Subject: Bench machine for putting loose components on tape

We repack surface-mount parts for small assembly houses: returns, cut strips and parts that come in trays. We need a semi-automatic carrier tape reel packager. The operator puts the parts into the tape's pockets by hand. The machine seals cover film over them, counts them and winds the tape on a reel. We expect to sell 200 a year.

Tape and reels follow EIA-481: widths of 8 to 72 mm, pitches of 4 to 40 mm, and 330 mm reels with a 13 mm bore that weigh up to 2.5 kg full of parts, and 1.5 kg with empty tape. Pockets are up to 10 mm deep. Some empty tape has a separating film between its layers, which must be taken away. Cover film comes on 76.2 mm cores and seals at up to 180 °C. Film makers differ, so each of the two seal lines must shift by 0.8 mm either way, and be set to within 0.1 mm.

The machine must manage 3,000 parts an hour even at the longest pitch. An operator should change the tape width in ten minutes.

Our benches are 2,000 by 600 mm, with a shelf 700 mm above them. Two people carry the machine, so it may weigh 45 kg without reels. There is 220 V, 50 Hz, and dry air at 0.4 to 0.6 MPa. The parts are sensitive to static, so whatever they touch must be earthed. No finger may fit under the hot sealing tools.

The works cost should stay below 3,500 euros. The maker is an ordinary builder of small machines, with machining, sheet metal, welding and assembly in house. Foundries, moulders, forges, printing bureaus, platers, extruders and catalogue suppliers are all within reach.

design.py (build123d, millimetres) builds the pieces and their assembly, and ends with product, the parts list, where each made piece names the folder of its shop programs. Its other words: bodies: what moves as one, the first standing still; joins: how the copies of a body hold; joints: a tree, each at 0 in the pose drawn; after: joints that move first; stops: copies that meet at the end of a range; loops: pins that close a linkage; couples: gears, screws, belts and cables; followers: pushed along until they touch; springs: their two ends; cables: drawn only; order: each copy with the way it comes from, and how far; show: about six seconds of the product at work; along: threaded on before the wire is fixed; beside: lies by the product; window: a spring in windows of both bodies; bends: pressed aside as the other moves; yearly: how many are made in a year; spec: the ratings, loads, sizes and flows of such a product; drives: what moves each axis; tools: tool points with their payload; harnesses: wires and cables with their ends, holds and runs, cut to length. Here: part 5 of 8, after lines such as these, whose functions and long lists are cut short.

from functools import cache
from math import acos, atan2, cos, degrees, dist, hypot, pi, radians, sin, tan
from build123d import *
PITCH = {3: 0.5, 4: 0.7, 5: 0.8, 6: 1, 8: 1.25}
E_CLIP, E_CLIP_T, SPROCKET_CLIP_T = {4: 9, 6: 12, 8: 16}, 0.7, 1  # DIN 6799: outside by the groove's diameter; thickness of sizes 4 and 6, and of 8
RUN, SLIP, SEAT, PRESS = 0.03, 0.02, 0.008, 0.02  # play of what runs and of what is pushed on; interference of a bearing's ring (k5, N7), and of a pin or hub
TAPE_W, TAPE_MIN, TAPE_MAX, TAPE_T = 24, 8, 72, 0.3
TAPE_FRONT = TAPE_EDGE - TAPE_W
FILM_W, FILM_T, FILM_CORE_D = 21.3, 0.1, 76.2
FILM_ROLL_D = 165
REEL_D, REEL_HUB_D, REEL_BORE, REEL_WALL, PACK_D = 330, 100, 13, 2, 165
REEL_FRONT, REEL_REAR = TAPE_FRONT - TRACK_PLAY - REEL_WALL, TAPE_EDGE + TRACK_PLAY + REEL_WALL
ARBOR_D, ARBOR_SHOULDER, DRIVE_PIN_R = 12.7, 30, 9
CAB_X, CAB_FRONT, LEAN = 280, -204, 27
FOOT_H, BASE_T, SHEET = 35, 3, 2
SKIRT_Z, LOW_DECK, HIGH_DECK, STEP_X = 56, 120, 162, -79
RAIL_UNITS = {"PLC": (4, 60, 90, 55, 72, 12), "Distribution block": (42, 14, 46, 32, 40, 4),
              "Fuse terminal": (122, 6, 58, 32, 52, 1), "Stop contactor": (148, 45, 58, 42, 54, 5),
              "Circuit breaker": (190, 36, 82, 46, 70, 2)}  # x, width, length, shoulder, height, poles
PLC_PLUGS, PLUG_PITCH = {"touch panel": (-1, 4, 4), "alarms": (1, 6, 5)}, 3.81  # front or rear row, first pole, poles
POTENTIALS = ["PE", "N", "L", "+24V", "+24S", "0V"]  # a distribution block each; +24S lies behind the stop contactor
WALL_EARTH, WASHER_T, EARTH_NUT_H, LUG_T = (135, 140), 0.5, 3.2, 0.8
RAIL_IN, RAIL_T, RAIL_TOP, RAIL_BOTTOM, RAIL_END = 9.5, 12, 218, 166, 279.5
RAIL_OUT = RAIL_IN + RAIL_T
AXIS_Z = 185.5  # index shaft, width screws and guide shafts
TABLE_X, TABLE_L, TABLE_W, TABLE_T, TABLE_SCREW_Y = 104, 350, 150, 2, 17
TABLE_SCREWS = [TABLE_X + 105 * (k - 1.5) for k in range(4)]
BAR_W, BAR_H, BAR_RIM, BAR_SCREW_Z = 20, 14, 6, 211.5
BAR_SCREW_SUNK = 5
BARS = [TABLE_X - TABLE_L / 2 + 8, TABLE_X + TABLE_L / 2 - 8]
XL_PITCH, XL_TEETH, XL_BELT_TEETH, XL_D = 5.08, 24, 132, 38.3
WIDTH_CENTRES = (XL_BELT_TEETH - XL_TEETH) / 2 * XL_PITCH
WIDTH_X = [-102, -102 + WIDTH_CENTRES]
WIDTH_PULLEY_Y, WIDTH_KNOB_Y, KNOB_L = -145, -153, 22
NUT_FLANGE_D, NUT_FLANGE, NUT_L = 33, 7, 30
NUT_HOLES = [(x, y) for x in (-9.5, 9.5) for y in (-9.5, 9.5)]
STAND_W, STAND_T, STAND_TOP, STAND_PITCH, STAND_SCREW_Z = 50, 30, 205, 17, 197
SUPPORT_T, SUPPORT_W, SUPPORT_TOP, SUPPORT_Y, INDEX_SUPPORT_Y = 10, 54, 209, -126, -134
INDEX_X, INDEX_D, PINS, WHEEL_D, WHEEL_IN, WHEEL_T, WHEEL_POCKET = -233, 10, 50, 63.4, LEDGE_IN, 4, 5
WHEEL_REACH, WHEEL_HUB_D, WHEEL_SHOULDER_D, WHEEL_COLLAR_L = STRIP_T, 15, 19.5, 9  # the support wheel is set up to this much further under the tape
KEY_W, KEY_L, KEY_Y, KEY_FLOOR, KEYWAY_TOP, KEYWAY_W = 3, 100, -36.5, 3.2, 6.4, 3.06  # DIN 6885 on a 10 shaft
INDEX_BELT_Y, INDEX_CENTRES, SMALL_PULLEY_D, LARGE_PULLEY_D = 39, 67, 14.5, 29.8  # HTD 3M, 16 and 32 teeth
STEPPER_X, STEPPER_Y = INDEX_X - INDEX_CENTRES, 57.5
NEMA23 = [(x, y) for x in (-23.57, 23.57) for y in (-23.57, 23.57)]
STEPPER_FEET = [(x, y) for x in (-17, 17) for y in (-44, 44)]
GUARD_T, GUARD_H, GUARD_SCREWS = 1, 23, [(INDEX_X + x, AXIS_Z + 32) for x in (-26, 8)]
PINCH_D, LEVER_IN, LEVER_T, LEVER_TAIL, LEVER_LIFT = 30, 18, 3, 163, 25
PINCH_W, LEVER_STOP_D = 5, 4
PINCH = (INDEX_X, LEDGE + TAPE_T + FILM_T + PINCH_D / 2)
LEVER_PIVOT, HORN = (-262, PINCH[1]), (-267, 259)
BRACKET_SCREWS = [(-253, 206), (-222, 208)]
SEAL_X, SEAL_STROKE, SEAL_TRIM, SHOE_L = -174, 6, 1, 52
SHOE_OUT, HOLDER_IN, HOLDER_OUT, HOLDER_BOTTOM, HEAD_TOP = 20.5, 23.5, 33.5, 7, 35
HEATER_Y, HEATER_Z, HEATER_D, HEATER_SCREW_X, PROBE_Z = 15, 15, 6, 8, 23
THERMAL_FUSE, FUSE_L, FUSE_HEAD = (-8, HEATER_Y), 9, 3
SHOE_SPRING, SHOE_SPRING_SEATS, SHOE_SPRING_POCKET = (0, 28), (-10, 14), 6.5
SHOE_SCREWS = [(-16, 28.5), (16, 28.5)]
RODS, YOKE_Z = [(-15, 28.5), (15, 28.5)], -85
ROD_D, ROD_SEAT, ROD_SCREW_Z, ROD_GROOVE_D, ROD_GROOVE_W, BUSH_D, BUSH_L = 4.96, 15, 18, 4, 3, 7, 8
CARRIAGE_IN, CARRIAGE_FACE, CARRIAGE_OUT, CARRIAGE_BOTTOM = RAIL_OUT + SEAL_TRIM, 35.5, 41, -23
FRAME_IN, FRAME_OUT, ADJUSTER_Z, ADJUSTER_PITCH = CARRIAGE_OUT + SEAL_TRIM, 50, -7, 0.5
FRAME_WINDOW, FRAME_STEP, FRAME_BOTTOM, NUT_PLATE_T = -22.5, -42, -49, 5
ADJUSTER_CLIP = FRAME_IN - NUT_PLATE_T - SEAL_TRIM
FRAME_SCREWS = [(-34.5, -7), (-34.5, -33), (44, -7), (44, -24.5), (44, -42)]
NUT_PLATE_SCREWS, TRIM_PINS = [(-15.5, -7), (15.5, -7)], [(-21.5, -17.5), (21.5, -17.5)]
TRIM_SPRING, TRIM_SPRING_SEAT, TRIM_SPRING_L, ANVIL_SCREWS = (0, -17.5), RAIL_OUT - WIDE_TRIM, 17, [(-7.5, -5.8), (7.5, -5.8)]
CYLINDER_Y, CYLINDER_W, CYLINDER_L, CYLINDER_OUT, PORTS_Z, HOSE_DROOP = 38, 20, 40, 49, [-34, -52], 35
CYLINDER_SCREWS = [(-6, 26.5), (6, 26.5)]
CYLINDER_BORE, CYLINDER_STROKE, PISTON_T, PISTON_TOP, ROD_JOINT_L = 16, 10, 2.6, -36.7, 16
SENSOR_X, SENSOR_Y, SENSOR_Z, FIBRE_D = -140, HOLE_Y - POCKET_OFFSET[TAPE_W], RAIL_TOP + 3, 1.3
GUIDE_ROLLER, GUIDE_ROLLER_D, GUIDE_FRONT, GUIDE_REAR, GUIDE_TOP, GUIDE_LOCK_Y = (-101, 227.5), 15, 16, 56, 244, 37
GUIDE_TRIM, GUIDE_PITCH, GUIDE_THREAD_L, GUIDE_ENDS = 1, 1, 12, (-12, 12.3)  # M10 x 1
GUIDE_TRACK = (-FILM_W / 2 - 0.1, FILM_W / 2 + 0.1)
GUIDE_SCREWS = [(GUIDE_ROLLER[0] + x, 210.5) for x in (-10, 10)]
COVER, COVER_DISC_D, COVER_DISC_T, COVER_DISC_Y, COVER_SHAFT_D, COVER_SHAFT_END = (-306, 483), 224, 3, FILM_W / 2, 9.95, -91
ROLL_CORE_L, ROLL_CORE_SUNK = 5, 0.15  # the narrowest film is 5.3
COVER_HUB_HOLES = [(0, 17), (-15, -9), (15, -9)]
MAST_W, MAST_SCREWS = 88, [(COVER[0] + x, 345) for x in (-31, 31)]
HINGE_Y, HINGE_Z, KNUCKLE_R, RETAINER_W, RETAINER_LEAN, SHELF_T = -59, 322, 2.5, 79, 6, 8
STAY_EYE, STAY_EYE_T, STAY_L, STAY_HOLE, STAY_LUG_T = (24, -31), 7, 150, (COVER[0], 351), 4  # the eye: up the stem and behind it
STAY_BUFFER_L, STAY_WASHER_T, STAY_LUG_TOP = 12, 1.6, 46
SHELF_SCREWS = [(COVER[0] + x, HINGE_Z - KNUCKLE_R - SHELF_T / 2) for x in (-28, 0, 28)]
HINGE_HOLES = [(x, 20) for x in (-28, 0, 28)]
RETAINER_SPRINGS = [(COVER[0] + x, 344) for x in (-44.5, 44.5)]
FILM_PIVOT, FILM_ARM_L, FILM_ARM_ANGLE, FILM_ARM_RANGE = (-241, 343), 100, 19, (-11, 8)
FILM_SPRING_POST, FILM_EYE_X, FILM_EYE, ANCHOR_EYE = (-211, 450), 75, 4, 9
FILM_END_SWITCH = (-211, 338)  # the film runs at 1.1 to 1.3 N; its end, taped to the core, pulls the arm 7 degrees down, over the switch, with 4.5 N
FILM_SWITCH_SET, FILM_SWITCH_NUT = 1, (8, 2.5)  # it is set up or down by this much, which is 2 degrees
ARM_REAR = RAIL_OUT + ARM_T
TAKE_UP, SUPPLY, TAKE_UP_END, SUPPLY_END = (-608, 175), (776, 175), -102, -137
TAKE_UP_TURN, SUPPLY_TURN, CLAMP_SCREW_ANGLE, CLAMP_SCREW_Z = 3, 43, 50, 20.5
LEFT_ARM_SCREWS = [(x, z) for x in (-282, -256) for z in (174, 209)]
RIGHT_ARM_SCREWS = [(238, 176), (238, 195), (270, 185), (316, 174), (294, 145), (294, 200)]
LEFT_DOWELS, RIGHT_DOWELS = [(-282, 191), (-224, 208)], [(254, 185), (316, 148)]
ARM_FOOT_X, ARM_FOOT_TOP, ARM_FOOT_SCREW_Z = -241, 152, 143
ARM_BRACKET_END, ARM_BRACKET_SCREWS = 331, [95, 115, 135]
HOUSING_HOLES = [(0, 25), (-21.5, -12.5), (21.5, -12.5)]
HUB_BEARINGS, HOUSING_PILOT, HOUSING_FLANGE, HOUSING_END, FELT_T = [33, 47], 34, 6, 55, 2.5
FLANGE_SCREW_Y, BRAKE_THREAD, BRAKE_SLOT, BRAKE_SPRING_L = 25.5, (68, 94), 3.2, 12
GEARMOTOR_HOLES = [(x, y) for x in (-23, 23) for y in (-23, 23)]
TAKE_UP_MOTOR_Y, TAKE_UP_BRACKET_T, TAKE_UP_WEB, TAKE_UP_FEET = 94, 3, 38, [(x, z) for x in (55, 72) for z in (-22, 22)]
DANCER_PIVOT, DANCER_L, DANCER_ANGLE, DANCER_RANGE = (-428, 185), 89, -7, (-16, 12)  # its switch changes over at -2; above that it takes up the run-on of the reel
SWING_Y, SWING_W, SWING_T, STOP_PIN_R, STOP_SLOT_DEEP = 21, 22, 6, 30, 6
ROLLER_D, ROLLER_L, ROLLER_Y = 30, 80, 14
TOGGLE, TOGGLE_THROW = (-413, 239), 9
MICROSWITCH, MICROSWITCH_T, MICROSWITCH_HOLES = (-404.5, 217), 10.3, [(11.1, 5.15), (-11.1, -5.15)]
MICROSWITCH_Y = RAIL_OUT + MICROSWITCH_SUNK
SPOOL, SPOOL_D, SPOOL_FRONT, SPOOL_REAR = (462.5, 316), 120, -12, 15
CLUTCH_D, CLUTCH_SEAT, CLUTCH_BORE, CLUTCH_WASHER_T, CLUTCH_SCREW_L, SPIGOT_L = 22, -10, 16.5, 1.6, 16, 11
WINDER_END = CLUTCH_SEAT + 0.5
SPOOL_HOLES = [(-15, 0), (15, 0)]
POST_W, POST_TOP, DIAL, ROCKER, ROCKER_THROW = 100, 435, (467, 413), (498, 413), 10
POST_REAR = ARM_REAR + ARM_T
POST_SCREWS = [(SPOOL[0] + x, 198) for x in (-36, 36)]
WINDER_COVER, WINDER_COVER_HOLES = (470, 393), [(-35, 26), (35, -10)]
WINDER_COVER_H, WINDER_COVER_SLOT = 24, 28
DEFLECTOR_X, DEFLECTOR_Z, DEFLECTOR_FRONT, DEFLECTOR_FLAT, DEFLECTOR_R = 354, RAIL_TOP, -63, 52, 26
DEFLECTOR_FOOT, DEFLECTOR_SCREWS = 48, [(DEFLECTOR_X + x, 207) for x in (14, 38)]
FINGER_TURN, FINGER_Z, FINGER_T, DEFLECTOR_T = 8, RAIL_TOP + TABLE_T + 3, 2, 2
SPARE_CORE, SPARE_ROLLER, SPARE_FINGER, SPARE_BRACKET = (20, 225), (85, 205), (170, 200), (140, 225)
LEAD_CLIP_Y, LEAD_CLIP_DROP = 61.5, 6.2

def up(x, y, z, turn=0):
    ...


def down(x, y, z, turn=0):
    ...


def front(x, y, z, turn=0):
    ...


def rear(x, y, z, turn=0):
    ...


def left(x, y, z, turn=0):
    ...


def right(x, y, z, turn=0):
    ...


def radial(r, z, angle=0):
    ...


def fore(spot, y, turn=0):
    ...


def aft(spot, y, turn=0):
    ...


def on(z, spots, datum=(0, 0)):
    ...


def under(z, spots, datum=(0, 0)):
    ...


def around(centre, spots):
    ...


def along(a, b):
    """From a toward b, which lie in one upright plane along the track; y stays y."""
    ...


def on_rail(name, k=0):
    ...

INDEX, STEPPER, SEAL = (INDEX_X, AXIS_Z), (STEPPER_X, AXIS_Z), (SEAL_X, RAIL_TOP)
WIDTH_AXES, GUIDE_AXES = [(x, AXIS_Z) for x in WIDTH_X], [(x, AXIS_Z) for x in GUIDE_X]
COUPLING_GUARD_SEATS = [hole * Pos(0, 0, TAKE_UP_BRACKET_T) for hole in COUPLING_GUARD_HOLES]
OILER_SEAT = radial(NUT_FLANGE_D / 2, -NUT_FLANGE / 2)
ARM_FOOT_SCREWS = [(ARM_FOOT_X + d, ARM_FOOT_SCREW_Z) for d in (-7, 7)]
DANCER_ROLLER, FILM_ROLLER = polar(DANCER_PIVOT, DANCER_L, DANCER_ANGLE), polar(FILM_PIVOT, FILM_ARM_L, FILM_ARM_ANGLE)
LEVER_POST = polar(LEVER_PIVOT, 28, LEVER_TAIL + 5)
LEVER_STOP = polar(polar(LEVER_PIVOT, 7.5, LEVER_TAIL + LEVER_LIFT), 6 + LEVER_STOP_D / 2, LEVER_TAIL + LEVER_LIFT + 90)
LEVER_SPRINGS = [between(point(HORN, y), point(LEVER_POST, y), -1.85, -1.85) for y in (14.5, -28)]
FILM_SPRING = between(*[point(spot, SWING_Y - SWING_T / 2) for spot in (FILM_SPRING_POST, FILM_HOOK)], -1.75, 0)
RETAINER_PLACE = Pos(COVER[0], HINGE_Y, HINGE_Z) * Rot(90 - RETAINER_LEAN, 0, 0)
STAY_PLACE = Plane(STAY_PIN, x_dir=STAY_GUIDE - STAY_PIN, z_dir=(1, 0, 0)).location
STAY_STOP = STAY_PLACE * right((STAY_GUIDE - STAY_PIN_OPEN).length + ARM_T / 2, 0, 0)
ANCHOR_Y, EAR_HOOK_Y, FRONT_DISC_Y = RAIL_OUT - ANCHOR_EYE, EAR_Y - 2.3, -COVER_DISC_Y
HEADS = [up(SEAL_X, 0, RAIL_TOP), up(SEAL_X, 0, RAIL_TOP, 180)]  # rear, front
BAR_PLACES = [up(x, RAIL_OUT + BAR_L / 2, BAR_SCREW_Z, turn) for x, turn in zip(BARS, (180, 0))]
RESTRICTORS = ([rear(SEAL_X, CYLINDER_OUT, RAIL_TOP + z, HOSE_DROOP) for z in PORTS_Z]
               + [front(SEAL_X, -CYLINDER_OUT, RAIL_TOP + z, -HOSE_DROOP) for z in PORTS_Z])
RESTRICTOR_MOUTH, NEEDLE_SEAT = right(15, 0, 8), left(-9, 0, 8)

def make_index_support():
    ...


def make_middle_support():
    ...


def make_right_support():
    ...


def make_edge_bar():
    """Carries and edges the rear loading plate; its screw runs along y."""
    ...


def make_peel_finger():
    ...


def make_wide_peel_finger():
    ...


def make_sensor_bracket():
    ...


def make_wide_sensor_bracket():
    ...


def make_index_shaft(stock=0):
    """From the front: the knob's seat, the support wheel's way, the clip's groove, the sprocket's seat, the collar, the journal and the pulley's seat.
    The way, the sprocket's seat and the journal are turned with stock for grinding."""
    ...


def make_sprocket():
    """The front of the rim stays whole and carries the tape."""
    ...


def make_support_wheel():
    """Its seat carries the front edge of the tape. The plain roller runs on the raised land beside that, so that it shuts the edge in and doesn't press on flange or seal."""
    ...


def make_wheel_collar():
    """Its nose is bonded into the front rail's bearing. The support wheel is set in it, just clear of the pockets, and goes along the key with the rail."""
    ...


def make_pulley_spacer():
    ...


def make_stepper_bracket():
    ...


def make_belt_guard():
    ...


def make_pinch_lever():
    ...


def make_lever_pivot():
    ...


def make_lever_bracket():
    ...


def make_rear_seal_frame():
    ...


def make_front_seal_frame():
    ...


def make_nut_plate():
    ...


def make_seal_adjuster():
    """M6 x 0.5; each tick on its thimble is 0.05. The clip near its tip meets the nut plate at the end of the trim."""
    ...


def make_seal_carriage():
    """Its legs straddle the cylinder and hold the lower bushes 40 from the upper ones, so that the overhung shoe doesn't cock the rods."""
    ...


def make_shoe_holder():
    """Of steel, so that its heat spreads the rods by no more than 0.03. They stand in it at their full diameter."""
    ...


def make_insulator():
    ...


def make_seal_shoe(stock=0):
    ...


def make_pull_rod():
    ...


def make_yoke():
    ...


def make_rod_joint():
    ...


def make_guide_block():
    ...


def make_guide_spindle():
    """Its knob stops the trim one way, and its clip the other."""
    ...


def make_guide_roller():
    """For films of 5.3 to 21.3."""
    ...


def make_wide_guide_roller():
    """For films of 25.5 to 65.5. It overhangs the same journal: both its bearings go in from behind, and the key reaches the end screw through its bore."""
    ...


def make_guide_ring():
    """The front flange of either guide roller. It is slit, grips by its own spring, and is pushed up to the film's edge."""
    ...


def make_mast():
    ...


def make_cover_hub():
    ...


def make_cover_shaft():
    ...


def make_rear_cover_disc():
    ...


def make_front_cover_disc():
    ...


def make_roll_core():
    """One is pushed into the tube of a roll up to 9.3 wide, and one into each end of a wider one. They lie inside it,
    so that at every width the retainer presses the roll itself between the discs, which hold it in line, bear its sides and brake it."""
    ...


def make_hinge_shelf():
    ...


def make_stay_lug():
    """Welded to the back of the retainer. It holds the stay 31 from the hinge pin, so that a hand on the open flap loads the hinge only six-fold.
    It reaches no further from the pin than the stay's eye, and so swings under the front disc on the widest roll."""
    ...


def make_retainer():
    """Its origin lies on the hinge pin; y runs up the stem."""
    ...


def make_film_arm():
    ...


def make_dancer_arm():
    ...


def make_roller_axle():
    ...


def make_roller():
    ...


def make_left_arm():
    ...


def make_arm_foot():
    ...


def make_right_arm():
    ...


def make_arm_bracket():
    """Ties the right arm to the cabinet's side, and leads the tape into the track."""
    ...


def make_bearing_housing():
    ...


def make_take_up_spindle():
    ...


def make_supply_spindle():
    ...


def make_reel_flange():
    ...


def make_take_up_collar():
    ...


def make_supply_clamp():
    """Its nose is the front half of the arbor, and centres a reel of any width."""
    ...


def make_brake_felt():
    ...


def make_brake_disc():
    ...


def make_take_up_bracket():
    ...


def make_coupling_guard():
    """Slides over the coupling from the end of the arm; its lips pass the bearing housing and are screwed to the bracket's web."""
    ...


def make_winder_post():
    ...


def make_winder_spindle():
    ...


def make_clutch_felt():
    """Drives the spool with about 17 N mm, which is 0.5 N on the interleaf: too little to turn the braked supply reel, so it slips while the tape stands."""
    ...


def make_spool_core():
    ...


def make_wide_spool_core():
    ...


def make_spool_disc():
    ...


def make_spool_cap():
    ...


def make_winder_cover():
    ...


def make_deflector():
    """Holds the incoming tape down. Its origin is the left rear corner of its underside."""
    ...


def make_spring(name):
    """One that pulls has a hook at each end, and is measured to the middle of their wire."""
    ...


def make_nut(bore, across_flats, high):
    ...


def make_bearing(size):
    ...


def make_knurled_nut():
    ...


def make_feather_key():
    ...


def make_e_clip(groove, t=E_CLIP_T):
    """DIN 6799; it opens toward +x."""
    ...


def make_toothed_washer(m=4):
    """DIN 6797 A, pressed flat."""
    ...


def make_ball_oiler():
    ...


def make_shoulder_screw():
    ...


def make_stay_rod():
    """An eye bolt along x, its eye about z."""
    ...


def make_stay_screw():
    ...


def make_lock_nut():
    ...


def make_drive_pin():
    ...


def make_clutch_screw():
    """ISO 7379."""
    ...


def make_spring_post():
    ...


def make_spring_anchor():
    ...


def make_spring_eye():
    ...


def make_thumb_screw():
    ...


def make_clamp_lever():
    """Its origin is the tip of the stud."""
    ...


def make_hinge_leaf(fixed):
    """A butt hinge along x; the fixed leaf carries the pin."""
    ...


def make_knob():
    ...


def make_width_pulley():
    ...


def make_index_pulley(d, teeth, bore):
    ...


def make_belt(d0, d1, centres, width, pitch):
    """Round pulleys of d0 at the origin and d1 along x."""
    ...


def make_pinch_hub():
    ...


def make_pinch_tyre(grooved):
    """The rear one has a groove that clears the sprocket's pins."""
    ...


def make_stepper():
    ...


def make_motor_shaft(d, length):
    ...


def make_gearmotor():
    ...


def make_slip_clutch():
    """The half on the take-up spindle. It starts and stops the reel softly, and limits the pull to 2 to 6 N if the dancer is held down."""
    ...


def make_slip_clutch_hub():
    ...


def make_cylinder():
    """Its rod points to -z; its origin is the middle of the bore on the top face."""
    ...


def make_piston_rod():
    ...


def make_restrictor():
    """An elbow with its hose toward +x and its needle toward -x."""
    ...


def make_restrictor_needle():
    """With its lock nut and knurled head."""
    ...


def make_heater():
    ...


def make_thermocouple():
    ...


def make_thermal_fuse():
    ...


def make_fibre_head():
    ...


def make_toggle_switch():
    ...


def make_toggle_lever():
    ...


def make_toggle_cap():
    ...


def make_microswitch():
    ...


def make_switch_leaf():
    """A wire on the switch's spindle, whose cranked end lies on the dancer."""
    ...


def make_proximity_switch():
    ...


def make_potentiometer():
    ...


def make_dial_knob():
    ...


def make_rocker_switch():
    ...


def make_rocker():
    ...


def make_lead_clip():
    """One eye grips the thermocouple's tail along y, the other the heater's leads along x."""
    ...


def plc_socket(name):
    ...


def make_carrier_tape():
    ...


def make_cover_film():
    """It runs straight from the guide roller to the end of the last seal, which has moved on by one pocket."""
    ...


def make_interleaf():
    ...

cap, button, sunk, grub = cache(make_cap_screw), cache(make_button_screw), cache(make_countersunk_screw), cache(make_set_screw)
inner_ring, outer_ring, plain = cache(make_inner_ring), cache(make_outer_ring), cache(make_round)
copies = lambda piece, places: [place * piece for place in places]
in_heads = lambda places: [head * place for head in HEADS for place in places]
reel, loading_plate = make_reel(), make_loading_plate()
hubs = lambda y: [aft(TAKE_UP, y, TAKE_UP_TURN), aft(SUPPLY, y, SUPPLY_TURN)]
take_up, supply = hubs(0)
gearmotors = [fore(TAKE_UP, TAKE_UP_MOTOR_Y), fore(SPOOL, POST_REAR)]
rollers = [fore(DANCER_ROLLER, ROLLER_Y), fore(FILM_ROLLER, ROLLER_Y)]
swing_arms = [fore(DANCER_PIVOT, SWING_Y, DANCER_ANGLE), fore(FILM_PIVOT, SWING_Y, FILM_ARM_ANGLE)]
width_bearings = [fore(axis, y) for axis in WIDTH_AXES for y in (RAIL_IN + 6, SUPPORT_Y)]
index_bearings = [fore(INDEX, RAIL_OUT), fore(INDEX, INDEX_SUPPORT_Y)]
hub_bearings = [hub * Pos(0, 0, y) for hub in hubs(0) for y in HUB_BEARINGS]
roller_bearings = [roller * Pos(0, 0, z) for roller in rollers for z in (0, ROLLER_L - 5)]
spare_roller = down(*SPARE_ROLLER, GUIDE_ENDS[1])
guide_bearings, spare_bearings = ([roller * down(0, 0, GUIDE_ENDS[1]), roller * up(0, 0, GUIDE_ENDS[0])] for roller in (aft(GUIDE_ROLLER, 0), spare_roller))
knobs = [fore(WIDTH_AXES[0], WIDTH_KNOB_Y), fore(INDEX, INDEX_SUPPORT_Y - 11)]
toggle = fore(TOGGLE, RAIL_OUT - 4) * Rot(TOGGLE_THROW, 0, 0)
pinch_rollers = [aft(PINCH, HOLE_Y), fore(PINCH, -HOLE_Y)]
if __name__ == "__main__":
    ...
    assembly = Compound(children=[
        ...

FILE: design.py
        *copies(make_ball_oiler(), [aft(axis, -RAIL_OUT) * OILER_SEAT for axis in WIDTH_AXES]),  # Ball oiler
        *copies(cap(3, 16), [fore(spot, -RAIL_OUT - NUT_FLANGE) for axis in WIDTH_AXES for spot in around(axis, NUT_HOLES)]),  # Flange screw
        *copies(outer_ring("698"), width_bearings + swing_arms),  # Bearing 698 outer
        *copies(inner_ring("698"), width_bearings + swing_arms),  # Bearing 698 inner
        fore(WIDTH_AXES[0], SUPPORT_Y) * make_middle_support(),  # Middle support-1
        fore(WIDTH_AXES[1], SUPPORT_Y) * make_right_support(),  # Right support-1
        fore(INDEX, INDEX_SUPPORT_Y) * make_index_support(),  # Index support-1
        *copies(make_width_pulley(), [fore(axis, WIDTH_PULLEY_Y) for axis in WIDTH_AXES]),  # Width pulley
        fore(WIDTH_AXES[0], WIDTH_PULLEY_Y) * make_belt(XL_D, XL_D, WIDTH_CENTRES, 9.5, XL_PITCH),  # Width belt-1
        *copies(make_knob(), knobs),  # Knob
        *copies(plain(33, 1), [knob * Pos(0, 0, KNOB_L - 1) for knob in knobs]),  # Knob cap
        *copies(grub(4, 12), [right(x + 15.5, y, AXIS_Z) for x, y in ((WIDTH_X[0], WIDTH_PULLEY_Y), (WIDTH_X[1], WIDTH_PULLEY_Y),
                                                                     (WIDTH_X[0], WIDTH_KNOB_Y - 9), (INDEX_X, INDEX_SUPPORT_Y - 20))]),  # Long set screw
        Pos(TABLE_X, RAIL_IN, RAIL_TOP) * loading_plate,  # Loading plate-1
        down(TABLE_X, -RAIL_IN, RAIL_TOP + TABLE_T) * loading_plate,  # Loading plate-2
        *copies(button(4, 8), on(RAIL_TOP + TABLE_T, [(x, y) for y in (-TABLE_SCREW_Y, TABLE_SCREW_Y) for x in TABLE_SCREWS][:7])),  # Plate screw
        *copies(make_edge_bar(), BAR_PLACES),  # Edge bar
        *copies(cap(4, 20), [front(x, RAIL_IN + BAR_SCREW_SUNK, BAR_SCREW_Z) for x in BARS]),  # Edge bar screw
        Pos(TABLE_SCREWS[3], TABLE_SCREW_Y, RAIL_TOP + TABLE_T) * plain(8, 3, 4.3),  # Finger spacer-1
        up(TABLE_SCREWS[3], TABLE_SCREW_Y, FINGER_Z, FINGER_TURN) * make_peel_finger(),  # Peel finger-1
        Pos(TABLE_SCREWS[3], TABLE_SCREW_Y, FINGER_Z + FINGER_T) * button(4, 14),  # Finger screw-1
        Pos(SENSOR_X, -TABLE_SCREW_Y, RAIL_TOP) * plain(7, SENSOR_Z - RAIL_TOP, 3.2),  # Sensor spacer-1
        Pos(SENSOR_X, SENSOR_Y, SENSOR_Z) * make_sensor_bracket(),  # Sensor bracket-1
        Pos(SENSOR_X, -TABLE_SCREW_Y, SENSOR_Z + SHEET) * cap(3, 10),  # Sensor screw-1
        up(SENSOR_X, SENSOR_Y, SENSOR_Z + SHEET) * make_fibre_head(),  # Fibre head-1

        aft(INDEX, 0) * make_index_shaft(),  # Index shaft-1
        rear(INDEX_X + KEY_FLOOR, KEY_Y, AXIS_Z) * make_feather_key(),  # Feather key-1
        aft(INDEX, WHEEL_IN) * make_sprocket(),  # Sprocket-1
        fore(INDEX, WHEEL_IN) * make_e_clip(8, SPROCKET_CLIP_T),  # Sprocket clip-1
        *copies(outer_ring("6900"), index_bearings),  # Bearing 6900 outer
        *copies(inner_ring("6900"), index_bearings),  # Bearing 6900 inner
        fore(INDEX, WHEEL_REACH - WHEEL_IN) * make_support_wheel(),  # Support wheel-1
        aft(INDEX, -RAIL_OUT) * outer_ring("6803"),  # Bearing 6803 outer-1
        aft(INDEX, -RAIL_OUT) * inner_ring("6803"),  # Bearing 6803 inner-1
        fore(INDEX, -RAIL_OUT) * make_wheel_collar(),  # Wheel collar-1
        left(INDEX_X - 12.5, -RAIL_OUT - 5, AXIS_Z) * grub(4, 5),  # Collar set screw-3
        aft(INDEX, RAIL_OUT) * make_pulley_spacer(),  # Pulley spacer-1
        aft(INDEX, INDEX_BELT_Y, 180) * make_index_pulley(LARGE_PULLEY_D, 32, INDEX_D),  # Index pulley-1
        aft(STEPPER, INDEX_BELT_Y) * make_index_pulley(SMALL_PULLEY_D, 16, 6.35),  # Motor pulley-1
        *copies(grub(4, 5), [left(INDEX_X - 9.5, INDEX_BELT_Y + 10, AXIS_Z), right(STEPPER_X + 6.35 / 2 + 4.5, INDEX_BELT_Y + 10, AXIS_Z)]),  # Pulley set screw
        fore(STEPPER, INDEX_BELT_Y) * make_belt(SMALL_PULLEY_D, LARGE_PULLEY_D, INDEX_CENTRES, 9, 3),  # Index belt-1
        aft(STEPPER, ARM_REAR) * make_stepper_bracket(),  # Stepper bracket-1
        fore(STEPPER, STEPPER_Y) * make_stepper(),  # Stepper motor-1
        fore(STEPPER, STEPPER_Y) * make_motor_shaft(6.35, 21),  # Stepper shaft-1
        *copies(cap(4, 12), [aft(spot, STEPPER_Y + 5) for spot in around(STEPPER, NEMA23)]),  # Stepper screw
        *copies(make_toothed_washer(), [fore(spot, STEPPER_Y - SHEET) for spot in around(STEPPER, NEMA23)]),  # Lock washer
        *copies(make_nut(4, 7, EARTH_NUT_H), [fore(spot, STEPPER_Y - SHEET - WASHER_T) for spot in around(STEPPER, NEMA23)]),  # Stepper nut
        *copies(cap(4, 10), [aft(spot, ARM_REAR + 2) for spot in around(STEPPER, STEPPER_FEET)]),  # Stepper bracket screw
        aft(INDEX, ARM_REAR) * make_belt_guard(),  # Belt guard-1
        *copies(button(3, 8), [aft(spot, ARM_REAR + GUARD_T) for spot in GUARD_SCREWS]),  # Guard screw
        fore(INDEX, -RAIL_OUT) * make_lever_bracket(),  # Lever bracket-1
        *copies(sunk(3, 10), [fore(spot, -RAIL_OUT - LEVER_T) for spot in BRACKET_SCREWS]),  # Lever bracket screw
        *copies(make_pinch_lever(), [fore(LEVER_PIVOT, LEVER_IN + LEVER_T), fore(LEVER_PIVOT, -LEVER_IN)]),  # Pinch lever
        *copies(make_lever_pivot(), [fore(LEVER_PIVOT, RAIL_OUT), aft(LEVER_PIVOT, -RAIL_OUT)]),  # Lever pivot
        *copies(button(4, 10), [aft(LEVER_PIVOT, ARM_REAR - 4.5), fore(LEVER_PIVOT, -RAIL_OUT - LEVER_T)]),  # Pivot screw
        *copies(plain(LEVER_STOP_D, 8, edge=0.4), [aft(LEVER_STOP, LEVER_IN), aft(LEVER_STOP, -RAIL_OUT - LEVER_T)]),  # Lever stop
        pinch_rollers[0] * make_pinch_hub(),  # Pinch roller hub-1
        pinch_rollers[0] * make_pinch_tyre(True),  # Pinch roller-1
        pinch_rollers[1] * make_pinch_hub(),  # Plain pinch roller hub-1
        pinch_rollers[1] * make_pinch_tyre(False),  # Plain pinch roller-1
        aft(PINCH, LEVER_IN + LEVER_T) * sunk(3, 10),  # Rear roller screw-1
        fore(PINCH, -LEVER_IN - LEVER_T) * button(3, 10),  # Front roller screw-1
        *copies(make_spring_post(), [fore(HORN, RAIL_OUT), fore(LEVER_POST, LEVER_IN), fore(HORN, -RAIL_OUT - LEVER_T), fore(LEVER_POST, -LEVER_IN - LEVER_T),
                                     aft(FILM_SPRING_POST, COVER_DISC_Y + COVER_DISC_T)]),  # Spring post
        *copies(make_spring("Lever spring"), [along(*ends) for ends in LEVER_SPRINGS]),  # Lever spring

        HEADS[0] * make_rear_seal_frame(),  # Rear seal frame-1
        HEADS[0] * make_front_seal_frame(),  # Front seal frame-1
        *copies(cap(4, 30), [aft(spot, FRAME_OUT - 4.5) for spot in around(SEAL, FRAME_SCREWS)]
                + [fore(spot, 4.5 - FRAME_OUT) for spot in around(SEAL, FRAME_SCREWS)]),  # Frame screw
        *copies(make_nut_plate(), in_heads([Pos(0, FRAME_IN, 0)])),  # Nut plate
        *copies(cap(4, 8), in_heads([aft(spot, FRAME_OUT - 4.5) for spot in NUT_PLATE_SCREWS])),  # Nut plate screw
        *copies(make_seal_adjuster(), in_heads([rear(0, 0, ADJUSTER_Z)])),  # Seal adjuster
        *copies(make_e_clip(4), in_heads([rear(0, ADJUSTER_CLIP - E_CLIP_T, ADJUSTER_Z, 90)])),  # Adjuster clip
        *copies(plain(5, 35, edge=0.5), in_heads([fore(spot, FRAME_OUT - 2.5) for spot in TRIM_PINS])),  # Trim pin
        *copies(make_spring("Trim spring"), in_heads([aft(TRIM_SPRING, TRIM_SPRING_SEAT)])),  # Trim spring
        *copies(make_seal_carriage(), HEADS),  # Seal carriage
        *copies(plain(BUSH_D + 2 * PRESS, BUSH_L, 5.02), in_heads(on(-1 - BUSH_L, RODS) + on(FRAME_BOTTOM, RODS))),  # Rod bush
        *copies(make_cylinder(), in_heads([Pos(0, CYLINDER_Y, CARRIAGE_BOTTOM)])),  # Seal cylinder
        *copies(make_piston_rod(), in_heads([Pos(0, CYLINDER_Y, YOKE_Z + ROD_JOINT_L)])),  # Piston rod
        *copies(cap(3, 45), in_heads(under(CARRIAGE_BOTTOM - CYLINDER_L, CYLINDER_SCREWS))),  # Cylinder screw
        *copies(make_restrictor(), RESTRICTORS),  # Flow restrictor
        *copies(make_restrictor_needle(), [place * NEEDLE_SEAT for place in RESTRICTORS]),  # Restrictor needle
        *copies(make_rod_joint(), in_heads([Pos(0, CYLINDER_Y, YOKE_Z)])),  # Rod joint
        *copies(grub(3, 5), in_heads([rear(0, CYLINDER_Y + 7, YOKE_Z + 11)])),  # Joint set screw
        *copies(make_yoke(), in_heads([Pos(0, 0, YOKE_Z)])),  # Yoke
        *copies(sunk(4, 10), in_heads([down(0, CYLINDER_Y, YOKE_Z - 4)])),  # Joint screw
        *copies(make_pull_rod(), in_heads(on(YOKE_Z, RODS))),  # Pull rod
        *copies(sunk(3, 10), in_heads(under(YOKE_Z - 4, RODS))),  # Yoke screw
        *copies(make_spring("Shoe spring"), in_heads(on(SHOE_SPRING_SEATS[0], [SHOE_SPRING]))),  # Shoe spring
        *copies(make_shoe_holder(), HEADS),  # Shoe holder
        *copies(grub(3, 8), in_heads([Pos(*rod) * radial(ROD_GROOVE_D / 2 + 8, ROD_SCREW_Z, turn) for rod, turn in zip(RODS, (180, 0))])),  # Rod set screw
        *copies(make_insulator(), in_heads([front(0, HOLDER_IN, 0)])),  # Insulator
        *copies(make_seal_shoe(), HEADS),  # Seal shoe
        *copies(button(4, 20), in_heads([aft(spot, HOLDER_OUT) for spot in SHOE_SCREWS])),  # Shoe screw
        *copies(make_heater(), [right(SEAL_X - 25, y, RAIL_TOP + HEATER_Z) for y in (HEATER_Y, -HEATER_Y)]),  # Cartridge heater
        *copies(grub(3, 6), in_heads([Pos(HEATER_SCREW_X, HEATER_Y, HEATER_Z + 9)])),  # Heater set screw
        *copies(make_thermocouple(), in_heads([rear(0, SHOE_OUT, PROBE_Z)])),  # Thermocouple
        *copies(make_thermal_fuse(), in_heads(on(HEAD_TOP, [THERMAL_FUSE]))),  # Thermal fuse
        *copies(make_lead_clip(), in_heads([Pos(0, LEAD_CLIP_Y, PROBE_Z)])),  # Lead clip

        fore(TAKE_UP, ARM_REAR) * make_left_arm(),  # Left arm-1
        *copies(cap(5, 10), [aft(spot, ARM_REAR - 5.5) for spot in LEFT_ARM_SCREWS]),  # Left arm screw
        front(ARM_FOOT_X, ARM_REAR + STAND_T, LOW_DECK) * make_arm_foot(),  # Arm foot-1
        *copies(cap(5, 30), [aft(spot, ARM_REAR + STAND_T - 9) for spot in ARM_FOOT_SCREWS]),  # Arm foot screw
        fore(SUPPLY, ARM_REAR) * make_right_arm(),  # Right arm-1
        *copies(cap(5, 20), [aft(spot, ARM_REAR) for spot in RIGHT_ARM_SCREWS]),  # Right arm screw
        *copies(plain(4, 16, edge=0.4), [fore(spot, ARM_REAR - 0.5) for spot in LEFT_DOWELS + RIGHT_DOWELS]),  # Arm dowel
        front(CAB_X, RAIL_OUT, AXIS_Z) * make_arm_bracket(),  # Arm bracket-1
        *copies(cap(5, 12), [left(CAB_X - SHEET, RAIL_IN + RAIL_T / 2, z) for z in ARM_BRACKET_SCREWS]),  # Arm bracket screw
        *copies(make_bearing_housing(), [aft(hub, ARM_REAR) for hub in (TAKE_UP, SUPPLY)]),  # Bearing housing
        *copies(cap(4, 14), [aft(spot, ARM_REAR + HOUSING_FLANGE) for hub in (TAKE_UP, SUPPLY) for spot in around(hub, HOUSING_HOLES)]),  # Housing screw
        *copies(outer_ring("6001"), hub_bearings),  # Bearing 6001 outer
        *copies(inner_ring("6001"), hub_bearings),  # Bearing 6001 inner
        take_up * make_take_up_spindle(),  # Take-up spindle-1
        supply * make_supply_spindle(),  # Supply spindle-1
        *copies(make_reel_flange(), hubs(REEL_REAR)),  # Reel flange
        *copies(grub(4, 6), [hub * radial(ARBOR_D / 2 + 5.5, 0) for hub in hubs(FLANGE_SCREW_Y)]),  # Flange set screw
        *copies(make_drive_pin(), [hub * Pos(-DRIVE_PIN_R, 0) for hub in hubs(REEL_REAR)]),  # Drive pin
        fore(TAKE_UP, REEL_FRONT) * make_take_up_collar(),  # Take-up collar-1
        left(TAKE_UP[0] - ARBOR_D / 2, REEL_FRONT - 11, TAKE_UP[1]) * make_clamp_lever(),  # Clamp lever-1
        fore(SUPPLY, REEL_FRONT) * make_supply_clamp(),  # Supply clamp-1
        fore(SUPPLY, REEL_FRONT) * radial(21, CLAMP_SCREW_Z, CLAMP_SCREW_ANGLE) * grub(5, 16),  # Clamp set screw-1
        aft(SUPPLY, HOUSING_END) * make_brake_felt(),  # Brake felt-1
        supply * Pos(0, 0, HOUSING_END + 2) * make_brake_disc(),  # Brake disc-1
        supply * right(-10, 0, HOUSING_END + 7) * plain(3, 20, edge=0.3),  # Brake pin-1
        aft(SUPPLY, HOUSING_END + 10) * make_spring("Brake spring"),  # Brake spring-1
        aft(SUPPLY, HOUSING_END + 10 + BRAKE_SPRING_L) * make_knurled_nut(),  # Brake nut-1
        aft(TAKE_UP, HOUSING_END) * plain(17, 1, 12),  # Coupling shim-1
        take_up * Pos(0, 0, HOUSING_END + 1) * make_slip_clutch(),  # Slip clutch-1

        take_up * Pos(0, 0, HOUSING_END + 1) * make_slip_clutch_hub(),  # Slip clutch hub-1
        *copies(grub(4, 6), [take_up * radial(11.5, HOUSING_END + 6), take_up * radial(9.5, HOUSING_END + 26)]),  # Coupling set screw
        aft(TAKE_UP, ARM_REAR) * make_take_up_bracket(),  # Take-up bracket-1
        *copies(cap(5, 12), [aft(spot, ARM_REAR + TAKE_UP_BRACKET_T) for spot in around(TAKE_UP, TAKE_UP_FEET)]
                + [fore(spot, TAKE_UP_MOTOR_Y - TAKE_UP_BRACKET_T) for spot in around(TAKE_UP, GEARMOTOR_HOLES)]),  # Take-up screw
        aft(TAKE_UP, ARM_REAR) * make_coupling_guard(),  # Coupling guard-1
        *copies(button(3, 8), [aft(TAKE_UP, ARM_REAR) * seat for seat in COUPLING_GUARD_SEATS]),  # Guard screw
        *copies(make_gearmotor(), gearmotors),  # Gearmotor
        *copies(make_motor_shaft(8, 22), [gearmotors[0] * Rot(0, 0, -TAKE_UP_TURN), gearmotors[1]]),  # Gearmotor shaft
        swing_arms[0] * make_dancer_arm(),  # Dancer arm-1
        swing_arms[1] * make_film_arm(),  # Film arm-1
        *copies(make_shoulder_screw(), [fore(pivot, RAIL_OUT) for pivot in (DANCER_PIVOT, FILM_PIVOT)]),  # Shoulder screw
        *copies(plain(11, 0.5, 8.1), [fore(pivot, RAIL_OUT) for pivot in (DANCER_PIVOT, FILM_PIVOT)]),  # Pivot shim
        *copies(plain(3, 10, edge=0.3), [arm * Pos(STOP_PIN_R, 0, SWING_T - 10) for arm in swing_arms]),  # Arm stop pin
        *copies(make_roller_axle(), rollers),  # Roller axle
        *copies(make_roller(), rollers),  # Roller
        *copies(outer_ring("688"), roller_bearings),  # Bearing 688 outer
        *copies(inner_ring("688"), roller_bearings),  # Bearing 688 inner
        *copies(sunk(5, 16), [aft(spot, SWING_Y) for spot in (DANCER_ROLLER, FILM_ROLLER)]),  # Axle screw
        *copies(button(5, 10), [roller * Pos(0, 0, ROLLER_L) for roller in rollers]),  # Axle end screw
        fore(MICROSWITCH, MICROSWITCH_Y) * make_microswitch(),  # Microswitch-1
        fore(MICROSWITCH, MICROSWITCH_Y) * make_switch_leaf(),  # Microswitch leaf-1
        *copies(button(3, 16), [fore(spot, MICROSWITCH_Y - MICROSWITCH_T) for spot in around(MICROSWITCH, MICROSWITCH_HOLES)]),  # Microswitch screw
        fore(TOGGLE, RAIL_OUT) * make_toggle_switch(),  # Toggle switch-1
        toggle * make_toggle_lever(),  # Toggle lever-1
        toggle * make_toggle_cap(),  # Toggle cap-1
        fore(TOGGLE, RAIL_OUT) * make_nut(6, 10, 3),  # Toggle nut-1
        aft(FILM_END_SWITCH, RAIL_OUT) * make_proximity_switch(),  # Film end switch-1
        aft(FILM_END_SWITCH, RAIL_OUT, 90) * make_nut(5, *FILM_SWITCH_NUT),  # Film switch nut-1

        fore(COVER, POST_REAR) * make_mast(),  # Mast-1
        *copies(button(8, 20), [fore(spot, RAIL_OUT) for spot in MAST_SCREWS]),  # Mast screw
        fore(COVER, ARM_REAR) * make_cover_hub(),  # Cover hub-1
        fore(COVER, COVER_DISC_Y + COVER_DISC_T) * make_rear_cover_disc(),  # Rear film disc-1
        *copies(sunk(4, 10), [fore(spot, COVER_DISC_Y) for spot in around(COVER, COVER_HUB_HOLES)]),  # Film disc screw
        *copies(cap(4, 16), [aft(spot, POST_REAR) for spot in around(COVER, COVER_HUB_HOLES)]),  # Cover hub screw
        *copies(cap(4, 30), [aft(spot, POST_REAR) for spot in SHELF_SCREWS]),  # Shelf screw
        fore(COVER, ARM_REAR) * make_cover_shaft(),  # Cover shaft-1
        aft(COVER, POST_REAR) * cap(5, 20),  # Cover shaft screw-1
        *copies(make_roll_core(), [fore(COVER, COVER_DISC_Y - ROLL_CORE_SUNK), aft(COVER, FRONT_DISC_Y + ROLL_CORE_SUNK)]),  # Roll core
        fore(COVER, FRONT_DISC_Y) * make_front_cover_disc(),  # Front film disc-1
        Pos(COVER[0], HINGE_Y, HINGE_Z - KNUCKLE_R) * make_hinge_shelf(),  # Hinge shelf-1
        Pos(COVER[0], HINGE_Y, HINGE_Z) * make_hinge_leaf(True),  # Fixed hinge leaf-1
        RETAINER_PLACE * make_hinge_leaf(False),  # Moving hinge leaf-1
        *copies(button(3, 8), on(HINGE_Z - KNUCKLE_R + 1.2, around((COVER[0], HINGE_Y), HINGE_HOLES))),  # Hinge screw
        RETAINER_PLACE * make_retainer(),  # Retainer-1
        RETAINER_PLACE * Plane.YZ.offset(-STAY_EYE_T / 2 - 0.5 - STAY_LUG_T).location * make_stay_lug(),  # Stay lug-1
        STAY_PLACE * Pos(0, 0, -STAY_EYE_T / 2 - 0.5) * make_stay_screw(),  # Stay screw-1
        STAY_PLACE * make_stay_rod(),  # Stay rod-1
        STAY_STOP * plain(16, STAY_BUFFER_L, 5.9),  # Stay buffer-1
        STAY_STOP * Pos(0, 0, STAY_BUFFER_L) * plain(12, STAY_WASHER_T, 6.4),  # Stay washer-1
        STAY_STOP * Pos(0, 0, STAY_BUFFER_L + STAY_WASHER_T) * make_lock_nut(),  # Stay nut-1
        *copies(make_spring_anchor(), [fore(spot, RAIL_OUT) for spot in RETAINER_SPRINGS]),  # Spring anchor
        *copies(make_spring("Retainer spring"), [fore(spot, ANCHOR_Y, 90) for spot in RETAINER_SPRINGS]),  # Retainer spring
        along(*FILM_SPRING) * make_spring("Film arm spring"),  # Film arm spring-1
        swing_arms[1] * rear(FILM_EYE_X, SWING_W / 2, SWING_T / 2) * make_spring_eye(),  # Spring eye-1
        fore(GUIDE_ROLLER, GUIDE_REAR) * make_guide_block(),  # Guide block-1
        *copies(cap(4, 35), [aft(spot, GUIDE_REAR - 8) for spot in GUIDE_SCREWS]),  # Guide block screw
        aft(GUIDE_ROLLER, 0) * make_guide_spindle(),  # Guide spindle-1
        aft(GUIDE_ROLLER, GUIDE_FRONT - GUIDE_TRIM - E_CLIP_T, 90) * make_e_clip(6),  # Guide clip-1
        aft(GUIDE_ROLLER, 0) * make_guide_roller(),  # Guide roller-1
        fore(GUIDE_ROLLER, GUIDE_TRACK[0], 180) * make_guide_ring(),  # Guide ring-1
        *copies(outer_ring("685"), guide_bearings),  # Bearing 685 outer
        *copies(inner_ring("685"), guide_bearings),  # Bearing 685 inner
        *copies(make_bearing("685"), spare_bearings),  # Wide roller bearing
        fore(GUIDE_ROLLER, GUIDE_ENDS[0]) * button(3, 6),  # Guide end screw-1
        Pos(GUIDE_ROLLER[0], GUIDE_LOCK_Y, GUIDE_ROLLER[1] + 4) * make_thumb_screw(),  # Thumb screw-1

        fore(SPOOL, POST_REAR) * make_winder_post(),  # Winder post-1
        *copies(cap(6, 12), [fore(spot, RAIL_OUT + 6.5) for spot in POST_SCREWS]),  # Post screw
        *copies(sunk(5, 20), [fore(spot, ARM_REAR) for spot in around(SPOOL, GEARMOTOR_HOLES)]),  # Winder motor screw
        aft(SPOOL, 0) * make_winder_spindle(),  # Winder spindle-1
        aft(SPOOL, 0) * radial(8.5, 26) * grub(4, 5),  # Winder set screw-1
        aft(SPOOL, SPOOL_REAR) * make_clutch_felt(),  # Clutch felt-1
        fore(SPOOL, SPOOL_REAR) * make_spool_core(),  # Spool core-1
        fore(SPOOL, CLUTCH_SEAT) * plain(16, CLUTCH_WASHER_T, 8.4),  # Clutch washer-1
        fore(SPOOL, CLUTCH_SEAT - CLUTCH_WASHER_T) * make_spring("Clutch spring"),  # Clutch spring-1
        fore(SPOOL, WINDER_END) * make_clutch_screw(),  # Clutch screw-1
        *copies(make_spool_disc(), [aft(SPOOL, SPOOL_REAR, 90), fore(SPOOL, SPOOL_FRONT)]),  # Spool disc
        fore(SPOOL, SPOOL_FRONT - 2) * make_spool_cap(),  # Spool cap-1
        *copies(button(3, 10), [aft(SPOOL, SPOOL_REAR + 2, 90) * Pos(*spot) for spot in SPOOL_HOLES]),  # Core screw
        *copies(button(3, 14), [aft(spot, SPOOL_FRONT) for spot in around(SPOOL, SPOOL_HOLES)]),  # Spool cap screw
        fore(SPOOL, SPOOL_FRONT - 2) * radial((CLUTCH_D - 0.1) / 2 + 10, 6, -90) * grub(5, 10),  # Spool set screw-1
        fore(DIAL, ARM_REAR) * make_potentiometer(),  # Potentiometer-1
        fore(DIAL, ARM_REAR + 5.9) * plain(6, 17.9),  # Potentiometer shaft-1
        fore(DIAL, ARM_REAR) * make_nut(7, 10, 2),  # Potentiometer nut-1
        fore(DIAL, ARM_REAR - 0.5) * make_dial_knob(),  # Dial knob-1
        fore(ROCKER, ARM_REAR) * make_rocker_switch(),  # Rocker switch-1
        fore(ROCKER, ARM_REAR - 0.5) * Rot(ROCKER_THROW, 0, 0) * make_rocker(),  # Rocker-1
        aft(WINDER_COVER, POST_REAR) * make_winder_cover(),  # Winder cover-1
        *copies(plain(6, WINDER_COVER_H, 3.2), [aft(spot, POST_REAR) for spot in around(WINDER_COVER, WINDER_COVER_HOLES)]),  # Cover spacer
        *copies(button(3, 30), [aft(spot, POST_REAR + WINDER_COVER_H + GUARD_T) for spot in around(WINDER_COVER, WINDER_COVER_HOLES)]),  # Winder cover screw
        Pos(DEFLECTOR_X, RAIL_OUT, DEFLECTOR_Z) * make_deflector(),  # Deflector-1
        *copies(button(4, 10), [fore(spot, RAIL_OUT - DEFLECTOR_T) for spot in DEFLECTOR_SCREWS]),  # Deflector screw
        spare_roller * make_wide_guide_roller(),  # Wide guide roller-1
        Pos(*SPARE_CORE) * make_wide_spool_core(),  # Wide spool core-1
        up(*SPARE_FINGER, 0, 90) * make_wide_peel_finger(),  # Wide peel finger-1
        up(*SPARE_BRACKET, 0, 90) * make_wide_sensor_bracket(),  # Wide sensor bracket-1

        *copies(reel, hubs(REEL_FRONT)),  # Reel
        aft(SUPPLY, TAPE_FRONT) * plain(PACK_D, TAPE_W, REEL_HUB_D),  # Wound tape-1
        make_carrier_tape(),  # Carrier tape-1
        aft(COVER, -FILM_W / 2) * plain(FILM_ROLL_D, FILM_W, FILM_CORE_D),  # Film roll-1
        make_cover_film(),  # Cover film-1
        make_interleaf(),  # Interleaf-1
    ])


# ======== The product
def each(name, first, last=None):
    """Copies 1 to first, or first to last."""
    return [f"{name}-{k}" for k in (range(first, last + 1) if last else range(1, first + 1))]


def copy_no(k, *names):
    return [f"{name}-{k}" for name in names]


def made(material, finish, *names, **more):
    return {name: {"folder": name.lower().replace(" ", "_").replace("-", "_"), "material": material, "finish": finish, **more} for name in names}


def standard(size, *names):
    bright = size.startswith(("ISO4762", "ISO7380", "ISO10642"))
    return {name: {"bought": size, **({"finish": "stainless steel"} if bright else {})} for name in names}


def bought(what, material, finish, grams, *threads, **more):
    return {"bought": what, "material": material, "finish": finish, "grams": grams, **({"threads": list(threads)} if threads else {}), **more}


def male(d, pitch, z0, z1):
    return {"male": True, "d": d, "pitch": pitch, "from": [0, 0, z0], "to": [0, 0, z1]}


def female(d, places, depth, pitch=None):
    return [{"male": False, "d": d, "pitch": pitch or PITCH[d], "from": list(p.position), "to": list((p * Pos(0, 0, -depth)).position)} for p in places]


def spot3(spot, y):
    return [spot[0], y, spot[1]]


def joint(name, kind, carrier, at, axis, span=None, **more):
    """Each joint moves the body of its own name."""
    return {"name": name, "type": kind, "on": carrier, "moves": name, "at": list(at), "axis": list(axis), **({"range": list(span)} if span else {}), **more}


def put(names, way=None, travel=40, **more):
    return {"put": [names] if isinstance(names, str) else names, **({"from": list(way), "travel": travel} if way else {}), **more}


def group(name, first, *steps):
    return {"group": name, "steps": [put(first), *steps]}


def rings(size, *numbers):
    return [f"Bearing {size} {ring}-{k}" for k in numbers for ring in ("outer", "inner")]


ABOVE, BELOW, FRONT, BEHIND, LEFT, RIGHT = (0, 0, 1), (0, 0, -1), (0, -1, 0), (0, 1, 0), (-1, 0, 0), (1, 0, 0)
SLOPE_OUT, SLOPE_IN = (0, -cos(radians(LEAN)), sin(radians(LEAN))), (0, cos(radians(LEAN)), -sin(radians(LEAN)))
SIDES = [(1, "rear", BEHIND, FRONT), (2, "front", FRONT, BEHIND)]  # copy, name, outward, inward
ALUMINIUM, STAINLESS, TURNED_STEEL = "aluminium 6061-T6", "stainless steel 304", "stainless steel 303"
SHEET_STEEL, PLATE_STEEL, SHAFT_STEEL = "steel DC01", "mild steel S235", "steel C45"
STRONG_SHEET, SPRING_WIRE = "structural steel S355", "stainless spring steel 301"
LIVE, NEUTRAL, PROTECTIVE = "0.75 mm2 brown", "0.75 mm2 blue", "0.75 mm2 green-yellow"
PLUS, MINUS, SIGNAL = "0.5 mm2 red", "0.5 mm2 black", "0.25 mm2 white"
HOT_LIVE, HOT_NEUTRAL, HOT_PROTECTIVE = [f"{size} PTFE 600 V" for size in (LIVE, NEUTRAL, PROTECTIVE)]
OPEN_HOOD, OPEN_BASE = "Shut-off valve-1", "Board screw-1"  # after these steps each is wired on the bench
BLACK, BLACK_ANODISED, GREY = "#141416 paint", "#131315 anodised", "#c3cfc8 paint"


def head_steps(k, name, outward, inward):
    two = lambda piece: each(piece, 2 * k - 1, 2 * k)
    one = lambda piece: f"{piece}-{k}"
    return [
        group(f"{name} shoe", one("Seal shoe"), put(one("Cartridge heater"), LEFT, 60), put([one("Heater set screw"), one("Thermal fuse")], ABOVE),
              put(one("Insulator"), outward), put(one("Shoe holder"), outward), put(two("Shoe screw"), outward), put(one("Thermocouple"), outward),
              put(one("Lead clip"), outward), put(two("Pull rod"), BELOW),
              *[put(screw, (way * outward[1], 0, 0)) for screw, way in zip(two("Rod set screw"), (-1, 1))]),
        group(f"{name} carriage", one("Seal carriage"), put(each("Rod bush", 4 * k - 3, 4 * k - 2), ABOVE), put(each("Rod bush", 4 * k - 1, 4 * k), BELOW),
              put([one("Seal cylinder"), one("Piston rod")], BELOW), put(two("Cylinder screw"), BELOW, 70), put(one("Rod joint"), BELOW),
              put(one("Joint set screw"), outward), put(one("Shoe spring"), ABOVE), put(f"@{name} shoe", ABOVE, 100), put(one("Yoke"), BELOW),
              put([*two("Yoke screw"), one("Joint screw")], BELOW), put(one("Anvil"), inward), put(two("Anvil screw"), inward)),
        group(f"{name} head", f"{name.capitalize()} seal frame-1", put(one("Nut plate"), ABOVE), put(two("Nut plate screw"), outward),
              put(one("Seal adjuster"), outward), put(one("Adjuster clip"), ABOVE), put(two("Trim pin"), outward), put(f"@{name} carriage", inward, 60),
              put(one("Trim spring"), inward), *[put(copy_no(n, "Flow restrictor", "Restrictor needle"), outward) for n in (2 * k - 1, 2 * k)]),
        put(f"@{name} head", outward), put(each("Frame screw", 5 * k - 4, 5 * k), outward, 70)]


def hub_steps(k, spindle, turn):
    return [
        group(f"{spindle} housing", f"Bearing housing-{k}", put(rings("6001", 2 * k - 1), FRONT), put(rings("6001", 2 * k), BEHIND)),
        put(f"@{spindle} housing", BEHIND), put(each("Housing screw", 3 * k - 2, 3 * k), BEHIND),
        group(spindle, f"{spindle}-1", put(f"Reel flange-{k}", FRONT, 180), put(f"Flange set screw-{k}", (cos(radians(turn)), 0, -sin(radians(turn))), 60),
              put(f"Drive pin-{k}", FRONT)),
        put(f"@{spindle}", FRONT, 90)]


def swing_steps(k, arm):
    return [
        group(f"{arm} roller", f"Roller-{k}", put(rings("688", 2 * k - 1), BEHIND), put(rings("688", 2 * k), FRONT), put(f"Roller axle-{k}", BEHIND, 90),
              put(f"Axle end screw-{k}", FRONT)),
        group(arm, f"{arm}-1", put(rings("698", 4 + k), FRONT), put(f"Arm stop pin-{k}", BEHIND), put(f"@{arm} roller", FRONT), put(f"Axle screw-{k}", BEHIND)),
        put(f"Pivot shim-{k}", FRONT), put(f"@{arm}", FRONT), put(f"Shoulder screw-{k}", FRONT)]


def end(copy, by, at, out, **more):
    return {"on": copy, "by": by, "at": list(at), "out": list(out), **more}


def poles(unit, side, first, count=1):
    """Neighbouring clamps, counted from the left, in the FRONT or BEHIND row of a unit on the rail or of a potential's block."""
    name, k = ("Distribution block", POTENTIALS.index(unit)) if unit in POTENTIALS else (unit, 0)
    _, width, length, shoulder, _, ways = RAIL_UNITS[name]
    middle = on_rail(name, k) * Pos((first - 1 + count / 2) * width / ways - width / 2, side[1] * (length / 2 - 7), shoulder)
    return end(f"{name}-{k + 1}", "ferrule", middle.position, ABOVE, row=list(RIGHT), pitch=width / ways)


def plc_plug(name):
    return end("PLC-1", f"pluggable {PLUG_PITCH} {PLC_PLUGS[name][2]}", (on_rail("PLC") * plc_socket(name)).position, ABOVE, row=list(RIGHT), after="@base")
